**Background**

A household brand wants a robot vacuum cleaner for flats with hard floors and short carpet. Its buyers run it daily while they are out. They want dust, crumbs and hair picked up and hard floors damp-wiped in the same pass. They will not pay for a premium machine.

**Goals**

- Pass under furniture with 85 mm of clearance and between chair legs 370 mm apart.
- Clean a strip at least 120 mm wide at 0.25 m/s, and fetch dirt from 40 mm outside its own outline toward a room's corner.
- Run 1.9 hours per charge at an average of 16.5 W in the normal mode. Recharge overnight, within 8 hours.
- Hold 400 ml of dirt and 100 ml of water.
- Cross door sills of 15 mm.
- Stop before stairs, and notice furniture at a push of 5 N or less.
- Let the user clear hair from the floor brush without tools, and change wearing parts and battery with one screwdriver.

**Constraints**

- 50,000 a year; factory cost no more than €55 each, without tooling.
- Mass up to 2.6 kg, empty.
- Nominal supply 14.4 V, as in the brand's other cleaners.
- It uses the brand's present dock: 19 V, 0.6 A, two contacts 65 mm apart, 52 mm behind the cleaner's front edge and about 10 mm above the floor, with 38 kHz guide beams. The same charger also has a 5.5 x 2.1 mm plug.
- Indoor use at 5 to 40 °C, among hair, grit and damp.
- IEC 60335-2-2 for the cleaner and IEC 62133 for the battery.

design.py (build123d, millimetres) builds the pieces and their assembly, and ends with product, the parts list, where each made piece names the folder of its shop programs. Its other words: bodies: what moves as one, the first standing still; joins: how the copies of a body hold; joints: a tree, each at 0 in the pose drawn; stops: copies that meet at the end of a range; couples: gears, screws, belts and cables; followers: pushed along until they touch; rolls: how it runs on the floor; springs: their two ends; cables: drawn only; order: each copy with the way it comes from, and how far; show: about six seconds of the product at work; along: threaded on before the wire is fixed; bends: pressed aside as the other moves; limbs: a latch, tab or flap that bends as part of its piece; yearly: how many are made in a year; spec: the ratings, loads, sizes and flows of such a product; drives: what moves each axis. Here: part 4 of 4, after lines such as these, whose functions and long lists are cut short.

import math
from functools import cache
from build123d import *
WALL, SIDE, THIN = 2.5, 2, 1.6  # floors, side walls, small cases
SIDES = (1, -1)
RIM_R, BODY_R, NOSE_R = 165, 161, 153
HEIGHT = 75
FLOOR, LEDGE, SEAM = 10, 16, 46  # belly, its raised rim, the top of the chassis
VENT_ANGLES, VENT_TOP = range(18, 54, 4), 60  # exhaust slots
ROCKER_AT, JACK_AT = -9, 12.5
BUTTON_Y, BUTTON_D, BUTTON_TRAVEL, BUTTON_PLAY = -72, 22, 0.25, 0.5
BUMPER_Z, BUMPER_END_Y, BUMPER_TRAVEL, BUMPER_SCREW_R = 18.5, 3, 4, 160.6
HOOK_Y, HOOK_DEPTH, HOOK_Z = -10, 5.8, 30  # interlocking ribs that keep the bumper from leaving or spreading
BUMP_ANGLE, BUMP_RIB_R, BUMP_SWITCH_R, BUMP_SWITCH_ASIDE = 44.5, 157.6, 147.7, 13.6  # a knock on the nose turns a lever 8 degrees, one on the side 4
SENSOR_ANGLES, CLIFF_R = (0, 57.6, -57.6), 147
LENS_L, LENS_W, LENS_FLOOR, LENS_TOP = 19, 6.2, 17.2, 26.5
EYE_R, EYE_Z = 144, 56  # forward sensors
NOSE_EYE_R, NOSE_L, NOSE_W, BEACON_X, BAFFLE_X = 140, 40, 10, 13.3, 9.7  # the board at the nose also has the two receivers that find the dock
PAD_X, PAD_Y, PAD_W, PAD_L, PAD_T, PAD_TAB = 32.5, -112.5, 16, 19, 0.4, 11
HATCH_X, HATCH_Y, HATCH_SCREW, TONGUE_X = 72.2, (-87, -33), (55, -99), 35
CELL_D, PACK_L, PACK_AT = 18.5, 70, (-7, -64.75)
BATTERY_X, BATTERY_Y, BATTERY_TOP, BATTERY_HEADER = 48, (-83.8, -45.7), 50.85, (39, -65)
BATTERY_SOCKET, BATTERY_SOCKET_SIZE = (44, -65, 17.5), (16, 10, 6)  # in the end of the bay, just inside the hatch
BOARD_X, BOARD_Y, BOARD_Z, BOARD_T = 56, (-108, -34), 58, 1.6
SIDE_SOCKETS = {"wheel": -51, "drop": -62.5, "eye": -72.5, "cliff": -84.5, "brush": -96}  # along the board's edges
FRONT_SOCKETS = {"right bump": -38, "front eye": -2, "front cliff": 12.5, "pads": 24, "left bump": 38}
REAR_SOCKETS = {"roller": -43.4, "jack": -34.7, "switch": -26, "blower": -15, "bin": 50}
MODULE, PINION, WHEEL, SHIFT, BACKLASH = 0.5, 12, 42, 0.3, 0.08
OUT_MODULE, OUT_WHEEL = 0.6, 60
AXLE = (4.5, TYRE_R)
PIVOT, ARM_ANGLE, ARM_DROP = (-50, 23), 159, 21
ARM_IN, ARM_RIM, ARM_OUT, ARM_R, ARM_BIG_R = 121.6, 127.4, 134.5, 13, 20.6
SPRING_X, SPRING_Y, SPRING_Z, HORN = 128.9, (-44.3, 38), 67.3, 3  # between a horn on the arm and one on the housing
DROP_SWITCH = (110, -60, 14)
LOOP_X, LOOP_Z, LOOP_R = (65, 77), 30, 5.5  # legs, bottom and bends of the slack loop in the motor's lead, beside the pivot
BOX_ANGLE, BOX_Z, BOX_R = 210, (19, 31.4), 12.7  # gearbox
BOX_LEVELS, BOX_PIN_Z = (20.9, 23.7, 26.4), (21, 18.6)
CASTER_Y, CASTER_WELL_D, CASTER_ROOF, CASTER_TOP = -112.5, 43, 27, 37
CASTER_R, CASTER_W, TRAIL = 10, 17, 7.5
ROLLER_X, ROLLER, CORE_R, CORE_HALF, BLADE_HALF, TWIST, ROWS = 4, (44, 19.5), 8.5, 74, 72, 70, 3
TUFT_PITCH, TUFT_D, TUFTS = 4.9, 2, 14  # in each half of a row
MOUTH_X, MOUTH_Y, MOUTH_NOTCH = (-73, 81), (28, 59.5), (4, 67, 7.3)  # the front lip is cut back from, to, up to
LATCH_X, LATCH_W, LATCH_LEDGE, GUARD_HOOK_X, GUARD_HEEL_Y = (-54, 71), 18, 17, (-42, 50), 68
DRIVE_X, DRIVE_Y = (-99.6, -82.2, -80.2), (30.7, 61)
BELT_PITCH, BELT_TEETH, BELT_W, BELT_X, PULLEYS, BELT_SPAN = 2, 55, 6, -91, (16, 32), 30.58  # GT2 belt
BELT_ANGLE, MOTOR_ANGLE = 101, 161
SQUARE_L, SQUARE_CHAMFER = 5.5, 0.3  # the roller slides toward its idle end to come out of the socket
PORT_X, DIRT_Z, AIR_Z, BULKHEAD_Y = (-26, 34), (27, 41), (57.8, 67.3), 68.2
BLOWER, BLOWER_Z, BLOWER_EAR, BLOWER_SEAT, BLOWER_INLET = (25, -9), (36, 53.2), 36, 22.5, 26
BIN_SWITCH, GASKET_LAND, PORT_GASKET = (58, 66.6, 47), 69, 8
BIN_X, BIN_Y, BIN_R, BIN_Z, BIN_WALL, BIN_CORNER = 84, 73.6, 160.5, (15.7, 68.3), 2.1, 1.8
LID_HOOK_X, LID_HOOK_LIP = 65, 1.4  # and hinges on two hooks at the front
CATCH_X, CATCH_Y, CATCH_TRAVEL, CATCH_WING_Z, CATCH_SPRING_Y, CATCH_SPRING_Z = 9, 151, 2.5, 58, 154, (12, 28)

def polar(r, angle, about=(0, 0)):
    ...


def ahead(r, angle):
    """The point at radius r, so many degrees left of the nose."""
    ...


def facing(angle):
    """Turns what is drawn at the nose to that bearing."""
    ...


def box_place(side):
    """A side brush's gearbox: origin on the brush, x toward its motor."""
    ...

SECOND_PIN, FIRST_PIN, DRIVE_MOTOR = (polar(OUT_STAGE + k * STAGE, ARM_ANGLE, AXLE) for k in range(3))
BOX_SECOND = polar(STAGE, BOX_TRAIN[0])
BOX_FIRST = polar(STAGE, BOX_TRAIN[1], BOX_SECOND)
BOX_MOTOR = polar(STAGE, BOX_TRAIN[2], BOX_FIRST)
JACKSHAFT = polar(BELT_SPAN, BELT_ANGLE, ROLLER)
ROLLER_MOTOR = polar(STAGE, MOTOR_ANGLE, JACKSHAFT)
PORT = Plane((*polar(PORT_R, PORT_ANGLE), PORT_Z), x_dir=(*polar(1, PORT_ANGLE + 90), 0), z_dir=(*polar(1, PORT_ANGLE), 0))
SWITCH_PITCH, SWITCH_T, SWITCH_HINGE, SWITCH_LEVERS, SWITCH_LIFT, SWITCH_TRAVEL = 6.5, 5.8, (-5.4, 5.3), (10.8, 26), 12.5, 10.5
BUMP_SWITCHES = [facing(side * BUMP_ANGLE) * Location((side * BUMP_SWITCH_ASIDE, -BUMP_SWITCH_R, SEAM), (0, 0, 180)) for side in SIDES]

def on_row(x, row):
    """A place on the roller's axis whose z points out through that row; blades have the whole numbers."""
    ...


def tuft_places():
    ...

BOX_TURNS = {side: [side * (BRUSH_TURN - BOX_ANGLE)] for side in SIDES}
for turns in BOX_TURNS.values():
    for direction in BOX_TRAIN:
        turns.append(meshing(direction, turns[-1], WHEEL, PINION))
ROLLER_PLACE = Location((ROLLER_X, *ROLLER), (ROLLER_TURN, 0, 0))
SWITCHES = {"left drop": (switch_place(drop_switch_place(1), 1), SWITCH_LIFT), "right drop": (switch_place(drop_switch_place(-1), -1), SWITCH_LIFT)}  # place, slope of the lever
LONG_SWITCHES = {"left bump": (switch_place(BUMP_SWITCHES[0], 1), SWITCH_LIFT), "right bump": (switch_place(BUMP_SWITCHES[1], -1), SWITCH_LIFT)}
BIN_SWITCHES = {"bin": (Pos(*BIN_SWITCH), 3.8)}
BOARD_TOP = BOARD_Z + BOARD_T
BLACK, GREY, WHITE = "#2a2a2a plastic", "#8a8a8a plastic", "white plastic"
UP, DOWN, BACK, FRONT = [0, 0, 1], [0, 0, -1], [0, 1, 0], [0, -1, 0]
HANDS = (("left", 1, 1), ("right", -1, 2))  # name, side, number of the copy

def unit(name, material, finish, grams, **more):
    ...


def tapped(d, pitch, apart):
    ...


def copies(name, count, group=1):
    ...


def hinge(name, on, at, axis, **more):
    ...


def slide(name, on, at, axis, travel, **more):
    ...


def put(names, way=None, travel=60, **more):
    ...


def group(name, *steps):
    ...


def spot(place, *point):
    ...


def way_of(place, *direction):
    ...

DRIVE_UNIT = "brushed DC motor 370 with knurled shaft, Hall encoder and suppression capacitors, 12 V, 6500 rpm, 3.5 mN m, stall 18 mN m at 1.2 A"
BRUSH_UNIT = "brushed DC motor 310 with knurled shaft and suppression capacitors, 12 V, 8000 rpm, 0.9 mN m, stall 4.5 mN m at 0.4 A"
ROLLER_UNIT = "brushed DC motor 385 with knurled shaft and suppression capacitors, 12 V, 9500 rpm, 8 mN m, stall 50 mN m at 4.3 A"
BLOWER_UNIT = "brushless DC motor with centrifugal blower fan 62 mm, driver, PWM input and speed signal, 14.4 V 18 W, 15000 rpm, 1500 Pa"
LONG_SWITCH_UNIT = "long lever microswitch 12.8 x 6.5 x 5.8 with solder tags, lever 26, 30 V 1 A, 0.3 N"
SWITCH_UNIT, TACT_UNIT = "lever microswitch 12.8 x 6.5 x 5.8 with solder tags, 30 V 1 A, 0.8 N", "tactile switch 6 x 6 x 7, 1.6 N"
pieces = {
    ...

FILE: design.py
    "Drive motor shaft": unit(DRIVE_UNIT, "steel", "steel", 2),
    "Brush motor": unit(BRUSH_UNIT, "steel", "zinc steel", 29, threads=tapped(2, 0.4, 17)),
    "Brush motor shaft": unit(BRUSH_UNIT, "steel", "steel", 0.5),
    "Roller motor": unit(ROLLER_UNIT, "steel", "zinc steel", 75, threads=tapped(2.5, 0.45, 16)),
    "Roller motor shaft": unit(ROLLER_UNIT, "steel", "steel", 1.4),
    "Blower": unit(BLOWER_UNIT, "PBT-GF30", "black plastic", 95),
    "Blower impeller": unit(BLOWER_UNIT, "PBT-GF30", GREY, 15),
    "Battery": unit("lithium-ion battery pack, 4 x 18650, 14.4 V 2.2 Ah, with protection board, thermistor and lead", "lithium-ion cells", "blue plastic", 195),
    "Filter": unit("pleated HEPA filter cassette 97 x 36 x 12 in an ABS frame with a pull tab", "ABS", WHITE, 10.5),
    **{name: unit("self-adhesive foam sealing tape 3 x 2", "foam", "black foam", grams) for name, grams in (("Lid seal", 0.3), ("Filter seal", 0.2), ("Cover seal", 0.15))},
    "Toothed belt": unit("timing belt GT2, 2 mm pitch, 6 wide, endless, 110 long, 55 teeth", "rubber", "black rubber", 0.8, flexible=True),
    "Side bristles": unit("nylon bristle bundle, 0.15 filaments, 66 long", "nylon", "#9a9a9a plastic", 0.4, flexible=True),
    "Roller bristles": unit("nylon bristle tuft, 0.15 filaments, 2 across, with its staple", "nylon", "#7a7a7a plastic", 0.04, flexible=True),
    "Microswitch": unit(SWITCH_UNIT, "pbt", "black plastic", 0.5),
    "Microswitch lever": unit(SWITCH_UNIT, "stainless steel 301", "stainless steel", 0.1),
    **{name: unit(LONG_SWITCH_UNIT, "pbt", "black plastic", 0.5) for name in ("Bump switch", "Bin switch")},
    **{name: unit(LONG_SWITCH_UNIT, "stainless steel 301", "stainless steel", 0.2) for name in ("Bump switch lever", "Bin switch lever")},
    "Start switch": unit(TACT_UNIT, "PA6", "black plastic", 0.25),
    "Start switch plunger": unit(TACT_UNIT, "PA6", "black plastic", 0.05),
}

TUFT_COPIES, MOP = copies("Roller bristles", 2 * TUFTS * ROWS), ["Mop pad-1", *copies("Front hook tape", 2), *copies("Rear hook tape", 2)]
bodies = {
    "frame": ["Chassis-1"],
    "bumper": ["Bumper-1", "Bumper strip-1", "Bumper window-1", "Bumper buffer-1", *copies("Strip screw", 6)],
    "button": ["Button-1", "Start switch plunger-1"],
    "caster": ["Caster bowl-1", "Caster stem-1", "Caster clip-1", "Caster axle-1"],
    "caster roller": ["Caster roller-1"],
    "roller": ["Roller core-1", *copies("Roller blade", ROWS), *TUFT_COPIES, "Roller drive cap-1", "Roller idle cap-1", "Hair guard-1", "Roller pin-1", "Roller pulley-1", "Pulley bearing inner ring-1", "Tail bearing inner ring-1"],
    "jackshaft": ["Gear pulley-1"],
    "roller rotor": ["Roller motor shaft-1", "Roller pinion-1"],
    "impeller": ["Blower impeller-1"],
    "bin": ["Dust bin-1", "Bin lid-1", "Filter-1", "Filter cover-1", "Lid seal-1", "Filter seal-1", "Cover seal-1", "Inlet flap-1", "Catch spring-1", "Water tank-1", "Tank base-1", "Filler plug-1", *copies("Port grommet", 4),
            *copies("Wick", 4), "Tank vent-1", "Latch block-1", *copies("Latch block screw", 2), *MOP],
    "catch": ["Bin catch-1"],
}
joints = [
    slide("bumper", "frame", (0, -RIM_R, SEAM), BACK, BUMPER_TRAVEL),  # it also floats to each side, and skews under a knock off centre
    slide("button", "frame", (0, BUTTON_Y, HEIGHT), DOWN, BUTTON_TRAVEL, range=[-BUTTON_PLAY, BUTTON_TRAVEL], holds_by=["Start switch plunger-1", "Start switch-1"]),  # the switch's dome carries it; above 0 the plunger stays behind
    hinge("caster", "frame", (0, CASTER_Y, CASTER_ROOF), UP),
    hinge("caster roller", "caster", (0, CASTER_Y + TRAIL, CASTER_R), (1, 0, 0)),
    hinge("roller", "frame", (ROLLER_X, *ROLLER), (1, 0, 0)),
    hinge("jackshaft", "frame", (BELT_X, *JACKSHAFT), (1, 0, 0)),
    hinge("roller rotor", "frame", (DRIVE_X[2], *ROLLER_MOTOR), (1, 0, 0)),
    hinge("impeller", "frame", (*BLOWER, BLOWER_Z[0]), UP),
    slide("bin", "frame", (0, BIN_R - 40, SEAM), BACK, 100, comes_out=True, after={"catch": CATCH_TRAVEL}),
    slide("catch", "bin", (0, CATCH_SPRING_Y, SEAM), DOWN, CATCH_TRAVEL),
]
couples = [{"follows": "jackshaft", "drive": "roller", "between": ["Gear pulley-1", "Roller pulley-1"], "belt": "Toothed belt-1"},
           {"follows": "roller rotor", "drive": "jackshaft", "ratio": -WHEEL / PINION, "between": ["Roller pinion-1", "Gear pulley-1"]}]
drives = [{"joint": "roller", "by": ["Roller motor-1", "Roller motor shaft-1"], "rated": 0.045, "peak": 0.13, "speed": 6800},
          {"joint": "impeller", "by": ["Blower-1", "Blower impeller-1"], "rated": 0.005, "peak": 0.008, "speed": 90000}]
stops = [{"joint": "bumper", "at": 0, "between": ["Bumper-1", "Chassis-1"]}, {"joint": "bumper", "at": BUMPER_TRAVEL, "between": ["Bumper strip-1", "Chassis-1"]},
         {"joint": "catch", "at": 0, "between": ["Bin catch-1", "Dust bin-1"]}, {"joint": "catch", "at": CATCH_TRAVEL, "between": ["Bin catch-1", "Water tank-1"]},
         {"joint": "button", "at": -BUTTON_PLAY, "between": ["Button-1", "Top panel-1"]}, {"joint": "button", "at": BUTTON_TRAVEL, "between": ["Start switch plunger-1", "Start switch-1"]}]
springs = [{"copy": "Catch spring-1", "from": ["bin", [0, CATCH_SPRING_Y, CATCH_SPRING_Z[0]]], "to": ["catch", [0, CATCH_SPRING_Y, CATCH_SPRING_Z[1]]]}]
joins = [
    ["Top panel-1", "Top shell-1", "glue"], ["Bumper window-1", "Bumper-1", "glue"], ["Bumper buffer-1", "Bumper-1", "glue"], ["Battery foam-1", "Battery hatch-1", "glue"], ["Start switch-1", "Main board-1", "solder"],
    ["Power switch-1", "Chassis-1", "snap"], ["Caster stem-1", "Caster bowl-1", "press"], ["Caster axle-1", "Caster bowl-1", "press"], ["Roller guard-1", "Chassis-1", "snap"], ["Scraper-1", "Roller guard-1", "glue"],
    ["Roller drive cap-1", "Roller core-1", "press"], ["Roller idle cap-1", "Roller core-1", "press"], ["Roller pin-1", "Roller idle cap-1", "press"], ["Roller pinion-1", "Roller motor shaft-1", "press"],
    ["Duct lid-1", "Suction duct-1", "weld"], ["Blower gasket-1", "Blower-1", "glue"], ["Duct gasket-1", "Roller housing-1", "glue"], ["Port gasket-1", "Roller housing-1", "glue"], ["Bin switch-1", "Roller housing-1", "glue"],
    ["Roller bush-1", "Roller bearing block-1", "press"], ["Pulley bearing outer ring-1", "Roller drive lid-1", "press"], ["Tail bearing outer ring-1", "Roller drive case-1", "press"],
    ["Pulley bearing inner ring-1", "Roller pulley-1", "press"], ["Tail bearing inner ring-1", "Roller pulley-1", "press"], ["Battery socket-1", "Chassis-1", "glue"], ["Bin lid-1", "Dust bin-1", "snap"],
    ["Inlet flap-1", "Dust bin-1", "glue"], ["Water tank-1", "Dust bin-1", "weld"], ["Tank base-1", "Water tank-1", "weld"], ["Filler plug-1", "Tank base-1", "press"],
    *[join for seal, carrier, seat in (("Lid seal-1", "Bin lid-1", "Dust bin-1"), ("Filter seal-1", "Filter-1", "Bin lid-1"), ("Cover seal-1", "Filter cover-1", "Bin lid-1"))
      for join in ([seal, carrier, "glue"], [seal, seat, "press"])],  # the squeezed foam holds by friction, and lets go by hand
    *[join for k in range(1, 5) for join in ([f"Port grommet-{k}", "Tank base-1", "snap"], [f"Wick-{k}", f"Port grommet-{k}", "press"])],
    *[[name, "Tank base-1", "glue"] for name in MOP[1:]], ["Tank vent-1", "Water tank-1", "glue"],
    *[[name, "Roller core-1", "snap"] for name in copies("Roller blade", ROWS)], *[[name, "Roller core-1", "press"] for name in TUFT_COPIES],
    *[[name, "Top shell-1", "glue"] for name in ("Nose sensor board-1", *copies("Obstacle sensor board", 2))],
    *[join for k in (1, 2, 3) for join in ([f"Cliff lens-{k}", "Chassis-1", "glue"], [f"Light baffle-{k}", f"Cliff lens-{k}", "glue"], [f"Cliff sensor board-{k}", f"Cliff lens-{k}", "glue"])],
]
followers = []
for (name, (place, slope)), copy, pusher in zip((SWITCHES | LONG_SWITCHES | BIN_SWITCHES).items(), [*copies("Microswitch lever", 2), *copies("Bump switch lever", 2), "Bin switch lever-1"],
                                                ("Left gear case-1", "Right gear case-1", "Bumper-1", "Bumper-1", "Dust bin-1")):
    bodies[f"{name} lever"] = [copy]
    joints.append(hinge(f"{name} lever", "frame", spot(place, *SWITCH_HINGE, SWITCH_T / 2), way_of(place, 0, 0, 1), range=[SWITCH_LIFT - SWITCH_TRAVEL - slope, SWITCH_LIFT - slope]))
    followers.append({"joint": f"{name} lever", "between": [copy, pusher], "toward": 1})

bench, module_steps = [], []
for hand, side, n in HANDS:
    case, lid, cover, housing = (f"{hand.title()} {piece}-1" for piece in ("gear case", "gear lid", "wheel cover", "wheel housing"))
    arm, out, inward = f"{hand} arm", [side, 0, 0], [-side, 0, 0]
    first, second = copies("Brush cluster", 2, n)
    bodies |= {
        arm: [case, lid, f"Drive motor-{n}", f"Wheel bush-{n}", f"Pivot pin-{n}", *copies("Gear lid screw", 3, n), *copies("Drive motor screw, thread lock", 2, n), *copies("Gear pin", 2, n)],
        f"{hand} wheel": [f"Tyre-{n}", f"Wheel hub-{n}", f"Output gear-{n}", f"Wheel screw-{n}"],
        f"{hand} second gear": [f"Second cluster-{n}"], f"{hand} first gear": [f"First cluster-{n}"], f"{hand} rotor": [f"Drive motor shaft-{n}", f"Drive pinion-{n}"],
        f"{hand} brush": [f"Brush hub-{n}", f"Brush gear-{n}", f"Brush screw-{n}", f"Felt washer-{n}", *copies("Side bristles", 3, n)],
        f"{hand} brush second gear": [second], f"{hand} brush first gear": [first], f"{hand} brush rotor": [f"Brush motor shaft-{n}", f"Brush pinion-{n}"]}
    joints.append(hinge(arm, "frame", (side * ARM_IN, *PIVOT), (-1, 0, 0), range=[0, ARM_DROP], lifted=True))
    for name, at in (("wheel", AXLE), ("second gear", SECOND_PIN), ("first gear", FIRST_PIN), ("rotor", DRIVE_MOTOR)):
        joints.append(hinge(f"{hand} {name}", arm, (side * ARM_IN, *at), (1, 0, 0)))
    for name, at in (("brush", (0, 0)), ("brush second gear", BOX_SECOND), ("brush first gear", BOX_FIRST), ("brush rotor", BOX_MOTOR)):
        joints.append(hinge(f"{hand} {name}", "frame", spot(box_place(side), *at, BOX_LEVELS[0]), UP))
    for follower, driver, count, between in (("second gear", "wheel", OUT_WHEEL, (f"Second cluster-{n}", f"Output gear-{n}")), ("first gear", "second gear", WHEEL, (f"First cluster-{n}", f"Second cluster-{n}")),
                                             ("rotor", "first gear", WHEEL, (f"Drive pinion-{n}", f"First cluster-{n}")), ("brush second gear", "brush", WHEEL, (second, f"Brush gear-{n}")),
                                             ("brush first gear", "brush second gear", WHEEL, (first, second)), ("brush rotor", "brush first gear", WHEEL, (f"Brush pinion-{n}", first))):
        couples.append({"follows": f"{hand} {follower}", "drive": f"{hand} {driver}", "ratio": -count / PINION, "between": list(between)})
    drives += [{"joint": f"{hand} wheel", "by": [f"Drive motor-{n}", f"Drive motor shaft-{n}"], "rated": 0.1, "peak": 0.3, "speed": 540},
               {"joint": f"{hand} brush", "by": [f"Brush motor-{n}", f"Brush motor shaft-{n}"], "rated": 0.025, "peak": 0.08, "speed": 900}]
    stops += [{"joint": arm, "at": 0, "between": [case, housing]}, {"joint": arm, "at": ARM_DROP, "between": [lid, "Chassis-1"]}]
    springs.append({"copy": f"Suspension spring-{n}", "from": [arm, [side * SPRING_X, SPRING_Y[0] + 0.1, SPRING_Z]], "to": ["frame", [side * SPRING_X, SPRING_Y[1] - 0.05, SPRING_Z]]})
    joins += [[f"Wheel bush-{n}", case, "press"], [f"Drive pinion-{n}", f"Drive motor shaft-{n}", "press"], [f"Brush pinion-{n}", f"Brush motor shaft-{n}", "press"], [f"Tyre-{n}", f"Wheel hub-{n}", "overmould"],
              [f"Pivot pin-{n}", case, "press"], [f"Microswitch-{n}", cover, "glue"], [f"Bump switch-{n}", "Chassis-1", "glue"],
              [f"Charging pad-{n}", "Chassis-1", "stake"],  # its tabs are folded over
              *[[f"Brush hub-{n}", bundle, "overmould"] for bundle in copies("Side bristles", 3, n)]]
    bench += [
        group(f"{hand} wheel", put(f"Wheel hub-{n}"), put(f"Tyre-{n}", out, 25)),  # the tyre is moulded on
        group(arm, put(case), put(f"Wheel bush-{n}", out, 20), put(copies("Gear pin", 2, n), out, 20), put([f"Drive motor-{n}", f"Drive motor shaft-{n}"], inward, 30), put(copies("Drive motor screw, thread lock", 2, n), out, 20),
              put(f"Output gear-{n}", out, 30), put(f"Second cluster-{n}", out, 20), put(f"First cluster-{n}", out, 20), put(f"Drive pinion-{n}", out, 20), put(lid, out, 20), put(copies("Gear lid screw", 3, n), out, 20),
              put(f"@{hand} wheel", inward, 40), put(f"Wheel screw-{n}", inward, 20)),
        group(f"{hand} wheel module", put(cover), put([f"Microswitch-{n}", f"Microswitch lever-{n}"], UP, 25), put(f"@{arm}", UP, 40), put(f"Pivot pin-{n}", inward, 50)),
        group(f"{hand} brush motor", put(f"Brush gear lid-{n}"), put([f"Brush motor-{n}", f"Brush motor shaft-{n}"], UP, 20), put(copies("Brush motor screw, thread lock", 2, n), DOWN, 20), put(f"Brush pinion-{n}", DOWN, 20)),
        group(f"{hand} brush gearbox", put(f"Brush gear case-{n}"), put(copies("Brush gear pin", 2, n), UP, 20), put(f"Brush gear-{n}", UP, 35), put(second, UP, 20), put(first, UP, 20), put(f"@{hand} brush motor", UP, 20)),
        group(f"{hand} side brush", put(f"Brush hub-{n}"), *[put(bundle, way_of(box_place(side) * Rot(0, 0, BOX_TURNS[side][0] + 120 * k), 1, 0, 0), 15) for k, bundle in enumerate(copies("Side bristles", 3, n))])]  # the hub is moulded on
    module_steps += [put(f"@{hand} brush gearbox", UP), put(copies("Brush gearbox screw", 3, n), UP), put(f"@{hand} wheel module", DOWN, 80), put(copies("Cover screw", 3, n), DOWN, 25),
                     put(housing, UP), put(copies("Housing screw", 3, n), UP), put(f"Suspension spring-{n}", UP, 20)]

outward = way_of(PORT.location, 0, 0, 1)
order = [
    *bench,
    group("caster", put("Caster bowl-1"), put("Caster stem-1", DOWN, 40), put("Caster roller-1", DOWN, 30), put("Caster axle-1", (1, 0, 0), 40)),
    group("roller motor", put("Roller drive lid-1"), put(["Pulley bearing outer ring-1", "Pulley bearing inner ring-1"], (-1, 0, 0), 15),
          put(["Roller motor-1", "Roller motor shaft-1"], (1, 0, 0), 20), put(copies("Roller motor screw, thread lock", 2), (-1, 0, 0), 20), put("Roller pinion-1", (-1, 0, 0), 20)),
    group("roller drive", put("Roller drive case-1"), put(["Tail bearing outer ring-1", "Tail bearing inner ring-1"], (1, 0, 0), 25),
          put("Pulley pin-1", (1, 0, 0), 25), put("Roller pulley-1", (1, 0, 0), 25), put("Toothed belt-1", (1, 0, 0), 25), put("Gear pulley-1", (1, 0, 0), 25), put("@roller motor", (1, 0, 0), 25)),
    group("roller module", put("Roller housing-1"), put("@roller drive", (-1, 0, 0), 70), put(copies("Roller drive screw", 3), (1, 0, 0), 15), put(["Bin switch-1", "Bin switch lever-1"], UP, 20), put("Duct gasket-1", FRONT, 15)),
    group("duct", put("Suction duct-1"), put("Duct lid-1", UP, 15)),
    group("top", put("Top shell-1"), put("Button-1", UP, 15), put("Top panel-1", UP, 15), put(["Nose sensor board-1", *copies("Obstacle sensor board", 2)], DOWN, 30)),
    group("bumper", put("Bumper-1"), put("Bumper window-1", FRONT, 30), put("Bumper buffer-1", FRONT, 30)),
    group("board", put("Main board-1"), put(["Start switch-1", "Start switch plunger-1"], UP, 15)),
    group("hatch", put("Battery hatch-1"), put("Battery foam-1", UP, 15)),
    group("bearing block", put("Roller bearing block-1"), put("Roller bush-1", (-1, 0, 0), 10)),
    group("roller", put("Roller core-1"), *[put(TUFT_COPIES[k:k + 2], way_of(ROLLER_PLACE * place.location, 0, 0, 1), 16) for k, place in enumerate(tuft_places()) if k % 2 == 0],
          *[put(f"Roller blade-{k + 1}", way_of(ROLLER_PLACE * on_row(BLADE_HALF / 2, k).location, 0, 0, 1), 30) for k in range(ROWS)],
          put("Roller drive cap-1", (-1, 0, 0), 20), put("Roller idle cap-1", (1, 0, 0), 20), put("Roller pin-1", (1, 0, 0), 25), put("Hair guard-1", (1, 0, 0), 15), put("@bearing block", (1, 0, 0), 15)),
    group("tank base", put("Tank base-1"), put(copies("Port grommet", 4), UP, 15), put(copies("Wick", 4), DOWN, 15)),
    group("guard", put("Roller guard-1"), put("Scraper-1", DOWN, 15)),
    *[group(name, put(carrier), put(seal, in_place="wound")) for name, carrier, seal in (("lid", "Bin lid-1", "Lid seal-1"), ("filter", "Filter-1", "Filter seal-1"), ("cover", "Filter cover-1", "Cover seal-1"))],
    group("rear module", put("Dust bin-1"), put("Inlet flap-1", UP, 50), put("Bin catch-1", DOWN, 70), put("Water tank-1", DOWN, 20), put("Tank vent-1", UP, 15), put("@tank base", DOWN, 20), put("Catch spring-1", DOWN, 30), put("Latch block-1", DOWN, 20),
          put(copies("Latch block screw", 2), DOWN, 25), put("Filler plug-1", DOWN, 15), put(MOP, DOWN, 15),
          put("@lid", turn={"at": [0, BIN_Y - LID_HOOK_LIP, BIN_Z[1]], "axis": [1, 0, 0], "angle": 11}, path=[[0, -1, 0], [0, 0, 35]]), put("@filter", UP, 35), put("@cover", UP, 20)),
    put("Chassis-1"), put(copies("Charging pad", 2), DOWN, 20), put("Power switch-1", outward, 30), put("Charging socket-1", outward, 30), put("Socket nut-1", path=[[-14 * v for v in outward], [0, 0, 40]]),
    put(copies("Cliff lens", 3), UP), put(copies("Light baffle", 3), UP), put(copies("Cliff sensor board", 3), UP), put("@caster", DOWN, 45), put("Caster clip-1", path=[[-8, 0, 0], [0, 0, 40]]),
    put("Nose weight-1", UP), put(copies("Weight screw", 2), UP), put("Battery socket-1", UP),
    put("@roller module", UP, 70), put(copies("Roller housing screw", 3), UP), *module_steps, *[put([f"Bump switch-{n}", f"Bump switch lever-{n}"], UP, 20) for n in (1, 2)],
    put(copies("Blower pad", 2), UP), put(["Blower-1", "Blower impeller-1"], UP), put(copies("Blower spacer", 2), UP), put(copies("Blower screw", 2), UP), put("Blower gasket-1", UP, 25), put("@duct", UP, 25), put(copies("Duct screw", 4), UP, 25), put("Port gasket-1", BACK, 30),
    put("@board", UP, 25), put(copies("Board screw", 5), UP, 25), put(copies("Bumper leaf", 2), UP, 25),
    put("@top", UP, 40), put(copies("Shell screw", 6), DOWN),
    put("@bumper", path=[[0, 0, SEAM - HOOK_Z + 1], [0, -BUMPER_TRAVEL, 0], [0, 0, 55]]), put("Bumper strip-1", DOWN, 25), put(copies("Strip screw", 6), DOWN, 25),

    put("Battery-1", DOWN), put("@hatch", turn={"at": [0, HATCH_Y[1], FLOOR + WALL], "axis": [1, 0, 0], "angle": 12}, path=[[0, -4, -1], [0, 0, -25]]), put(copies("Hatch screw", 2), DOWN, 25),
    put("@roller", path=[[SQUARE_L - 0.2, 0, 0], [0, 0, -50]]), put("@guard", turn={"at": [0, GUARD_HEEL_Y, FLOOR + WALL], "axis": [1, 0, 0], "angle": 8}, path=[[0, 0, -30]]),
    put(copies("Felt washer", 2), DOWN, 20), put("@left side brush", DOWN, 20), put("@right side brush", DOWN, 20), put(copies("Brush screw", 2), DOWN, 20), put("@rear module", BACK, 100),
]


def lead(colours, *corners, d=1.1, side=1, tags=None, end="frame", radius=None):
    """Wires side by side, in straight runs with rounded corners. tags: the step from one terminal to the next. Before an end that moves, the last two bends flex."""
    colours, points = colours.split(), [Vector(corner) for corner in corners]
    runs = [(b - a).normalized() for a, b in zip(points, points[1:])]
    step, radius = runs[0].cross(Vector(UP)).normalized() * (d + 0.05), radius or d * (3.5 + len(colours) / 2)
    stations = [(points[0], runs[0], step)]
    for corner, come, go in zip(points[1:], runs, runs[1:]):
        back = radius * math.tan(math.radians(come.get_angle(go)) / 2)
        turned = step.rotate(Axis((0, 0, 0), come.cross(go)), come.get_angle(go))
        stations += [(corner - come * back, come, step), (corner + go * back, go, step := turned)]
    last = (points[-1], runs[-1], Vector(tags) * math.copysign(1, step.dot(Vector(tags))) if tags else step)
    held = [("frame", *station) for station in (stations if end == "frame" else stations[:-4])] + [(end, *last)]
    mirrored = lambda v: [side * v.X, v.Y, v.Z]
    return [{"d": d, "finish": f"{colour} plastic", "through": [[body, mirrored(at + aside * (k - (len(colours) - 1) / 2)), mirrored(way)] for body, at, way, aside in held]} for k, colour in enumerate(colours)]


def plug(name, out, pin=0):
    """Where a lead leaves the main board's socket, and its first corner."""
    z = BOARD_TOP + 2.4
    if name in SIDE_SOCKETS:
        return [(BOARD_X + run, SIDE_SOCKETS[name] + pin, z) for run in (0, out)]
    if name in FRONT_SOCKETS:
        return [(FRONT_SOCKETS[name] + pin, BOARD_Y[0] - run, z) for run in (0, out)]
    return [(REAR_SOCKETS[name] + pin, BOARD_Y[1] + run, z) for run in (0, out)]


def from_over(x, y, z, high):
    return (x, y, z + high), (x, y, z)


def radially(angle, r, z, run, aside=0):
    return [spot(facing(angle), aside, -r + back, z) for back in (run, 0)]


# Rails, all on the main board:
#   VBAT 14.4 V (12 to 16.8), 1.15 A on average, 2.5 A on carpet at full suction, fused at 4 A: battery > its socket > fuse > switch lead > power switch > back to the board. Opening the switch cuts every drive.
#   +3V3, 0.6 A: step-down converter, fed through a diode each by VBAT and DOCK, for the processor, gyroscope, radio, encoders and infrared boards.
#   DOCK 19 V, 0.6 A: pad leads or jack lead > diodes > 1 A fuse > MAX1873T charger (16.8 V, 0.45 A) > battery. It starts by itself on a flat pack; the processor ends the charge.
# Power in the normal mode, 16.3 W: blower 7.6 (at three quarters of its speed; its 18 W are the maximum mode), roller 3.6, wheels 2.9, side brushes 1.4, electronics 0.8.
# Drivers and inputs; the brushed motors are pulsed down to 12 V:
#   wheel motors: one DRV8871 H-bridge each, limited to 0.6 A; motor and Hall encoder share a six-core lead
#   roller motor: a DRV8870 H-bridge that limits itself to 2 A, on a 3 A plug; two wires
#   side brush motors (0.4 A): a low-side MOSFET with shunt and diode each; two wires each, red on VBAT and at the opposite terminal on the right, so that both brushes sweep inward
#   blower: VBAT, PWM and speed signal by a four-core lead; its driver is built in
#   three cliff and two obstacle boards: emitter switched by a MOSFET, receiver on an analogue input; a four-core lead each
#   nose board: the same, and a left and a right 38 kHz dock receiver on two inputs; a six-core lead
#   two drop, two bump and one bin switch: an input with pull-up and a two-core lead each
# Each wheel's lead hangs in a loop between the board and the wheel housing, so that it stays slack over the arm's whole drop.
# The leads of the three boards in the top shell have loops, so that they are plugged with the shell held 70 above the chassis.
# Only leads with the same pin-out share a plug: JST PH with 2 ways for the switches, 3 for the side brushes, 4 for the infrared boards, 5 for the blower, 6 for the wheels and 7 for the nose board;
#   XH 2 for the power switch, XH 3 for the battery, EH 2 for the roller, and Molex Micro-Latch 2 for the two charging inlets.
# Each lead has a keyed plug at the main board and hot-melt over its solder joints; both are left out
POWER, SENSOR, CONTACT, PACK = "red black", "red yellow white black", "blue black", "red yellow black"
socket_x, socket_y, socket_z = BATTERY_SOCKET[0], BATTERY_SOCKET[1], BATTERY_SOCKET[2] + BATTERY_SOCKET_SIZE[2] / 2
cables = [
    *lead(PACK, (PACK_AT[0] + PACK_L / 2, -57.5, 33.5), (35.5, -57.5, 33.5), (35.5, -78, 33.5), (35.5, -78, socket_z), (35.5, socket_y, socket_z), (socket_x + 7, socket_y, socket_z), d=1.5, radius=6.2),  # a loop, to unplug it with the pack out
    *lead(PACK, (socket_x + BATTERY_SOCKET_SIZE[0], socket_y, socket_z), (69, socket_y, socket_z), (69, socket_y, 43), *from_over(*BATTERY_HEADER, BOARD_Z - 7, -8), d=1.5, radius=6.2),
    *lead("red red", *plug("switch", 16), (-33.5, 10, 62), (-35, 66.5, 57), (-104, 66.5, 57), *from_over(*spot(PORT.location, ROCKER_AT, 2.4, -15), 23), d=1.6, tags=way_of(PORT.location, 7, 0, 0)),
    *lead(POWER, *plug("jack", 16), (-36, 10, 48), (-36, 66.5, 48), (-98, 66.5, 48), *[spot(PORT.location, JACK_AT, 0, -depth) for depth in (28, 13)], d=1.3),
    *lead("red black blue yellow", *plug("blower", 12, 1), (-14, -20, 30), (*polar(15, 215, BLOWER), 30), d=1.3),
    *lead(CONTACT, *plug("bin", 28), *[(BIN_SWITCH[0] - 2.5, BIN_SWITCH[1] - y, BIN_SWITCH[2] + SWITCH_T / 2) for y in (25, 5)], tags=(5, 0, 0)),
    *lead(POWER, *plug("roller", 25), (-16, 0, 66), (-14, *ROLLER_MOTOR), (-39.6, *ROLLER_MOTOR), d=1.5, tags=(0, *polar(18.4, MOTOR_ANGLE))),
    *lead(SENSOR + " green blue", *plug("front eye", 8, 1), (-45, -116, 53), (-45, -131, 53), *radially(0, NOSE_EYE_R, EYE_Z, 9)),
    *lead(SENSOR, *plug("front cliff", 14), *from_over(0, 3.5 - CLIFF_R, LENS_TOP + BOARD_T, 13)),
    *lead("red", *plug("pads", 8, 1), *from_over(PAD_X, PAD_Y - 8, FLOOR + WALL + PAD_T, 18), d=1.5),
    *lead("black", *plug("pads", 8, -1), (22, -120, 47), *from_over(-PAD_X, PAD_Y - 8, FLOOR + WALL + PAD_T, 32), d=1.5),
]
for hand, side, _ in HANDS:
    encoder, switch_x, switch_y = polar(8.5, ARM_ANGLE + 90, DRIVE_MOTOR), *DROP_SWITCH[:2]
    terminals = [spot(box_place(1), BOX_MOTOR[0] + s * 8.1, 0, BOX_Z[1] + THIN + 21) for s in SIDES]
    front_core, rear_core = POWER.split()[::side]
    cables += [
        *lead("red black green orange white blue", *plug("wheel", LOOP_X[0] - BOARD_X), *[(x, encoder[0], LOOP_Z) for x in LOOP_X], (LOOP_X[1], *encoder), (ARM_IN - 36.3, *encoder),
              side=side, end=f"{hand} arm", radius=LOOP_R),
        *lead(CONTACT, *plug("drop", 16), (73, -51, 34), (87, -48, 30), (91, -52, 16.5), (92, switch_y - 4, 16.5), (switch_x - 5.3, switch_y - 4, 16.5), side=side),
        *lead(SENSOR, *plug("eye", 9), *[(x, SIDE_SOCKETS["eye"], z) for x, z in ((77, 55), (77, 39), (96, 39), (96, EYE_Z))], *radially(SENSOR_ANGLES[1], EYE_R, EYE_Z, 15), side=side),
        *lead(SENSOR, *plug("cliff", 42), *from_over(*ahead(CLIFF_R - 3.5, SENSOR_ANGLES[1]), LENS_TOP + BOARD_T, 14), side=side),
        *lead(front_core, *plug("brush", 8, -2), terminals[0], side=side),
        *lead(rear_core, *plug("brush", 22, 2), terminals[1], side=side),
        *lead(CONTACT, *plug("left bump", 6), (85, -110, 62), *from_over(*spot(BUMP_SWITCHES[0], 2.5, -3.5, SWITCH_T / 2 + 0.6), 12.5), side=side, tags=way_of(facing(BUMP_ANGLE), 5, 0, 0)),
    ]

product = {
    "name": "Robot vacuum cleaner",
    "yearly": 50000,
    "pieces": pieces,
    "bodies": bodies,
    "joins": joins,
    "joints": joints,
    "stops": stops,
    "couples": couples,
    "followers": followers,
    "springs": springs,
    "drives": drives,
    "bends": [[leaf, "Bumper-1"] for leaf in copies("Bumper leaf", 2)],
    "rolls": {"along": FRONT, "wheels": [["left wheel", "Tyre-1"], ["right wheel", "Tyre-2"], ["caster roller", "Caster roller-1"]]},
    "limbs": [{"name": "flap", "of": "Inlet flap-1", "box": [[PORT_X[0] - 3, DIRT_Z[0] - 3, -1], [PORT_X[1] + 3, DIRT_Z[1], 2]], "at": [0, BIN_Y + BIN_WALL + 0.55, DIRT_Z[1]], "axis": [1, 0, 0], "range": [0, 60]}],
    "cables": cables,
    "order": order,
    "show": [{"move": {"button": BUTTON_TRAVEL}, "seconds": 0.2}, {"move": {"button": 0, "flap": 50, "impeller": 720}, "seconds": 0.3},
             {"move": {"roll": 400, "left brush": -900, "right brush": 900, "roller": 2160, "impeller": 7200}, "seconds": 2.6, "steady": True},
             {"move": {"bumper": BUMPER_TRAVEL}, "seconds": 0.3},
             {"move": {"roll": 250, "bumper": 0, "caster": 180, "left brush": -1440, "right brush": 1440, "roller": 3600, "impeller": 10800}, "seconds": 1.3},
             {"move": {"catch": CATCH_TRAVEL, "flap": 0}, "seconds": 0.3}, {"move": {"bin": 70}, "seconds": 1}],
    "spec": {"size": [2 * RIM_R, 2 * RIM_R, HEIGHT], "grams": 2340, "volts": 14.4, "watts": 16.5, "run_hours": 1.9,
             "flows": [{"of": "air", "in": [20, MOUTH_Y[1] + 2, FLOOR], "out": [*polar(BODY_R - 1.5, VENT_ANGLES[3]), SEAM + 7], "open": {"flap": 60}}]},
}
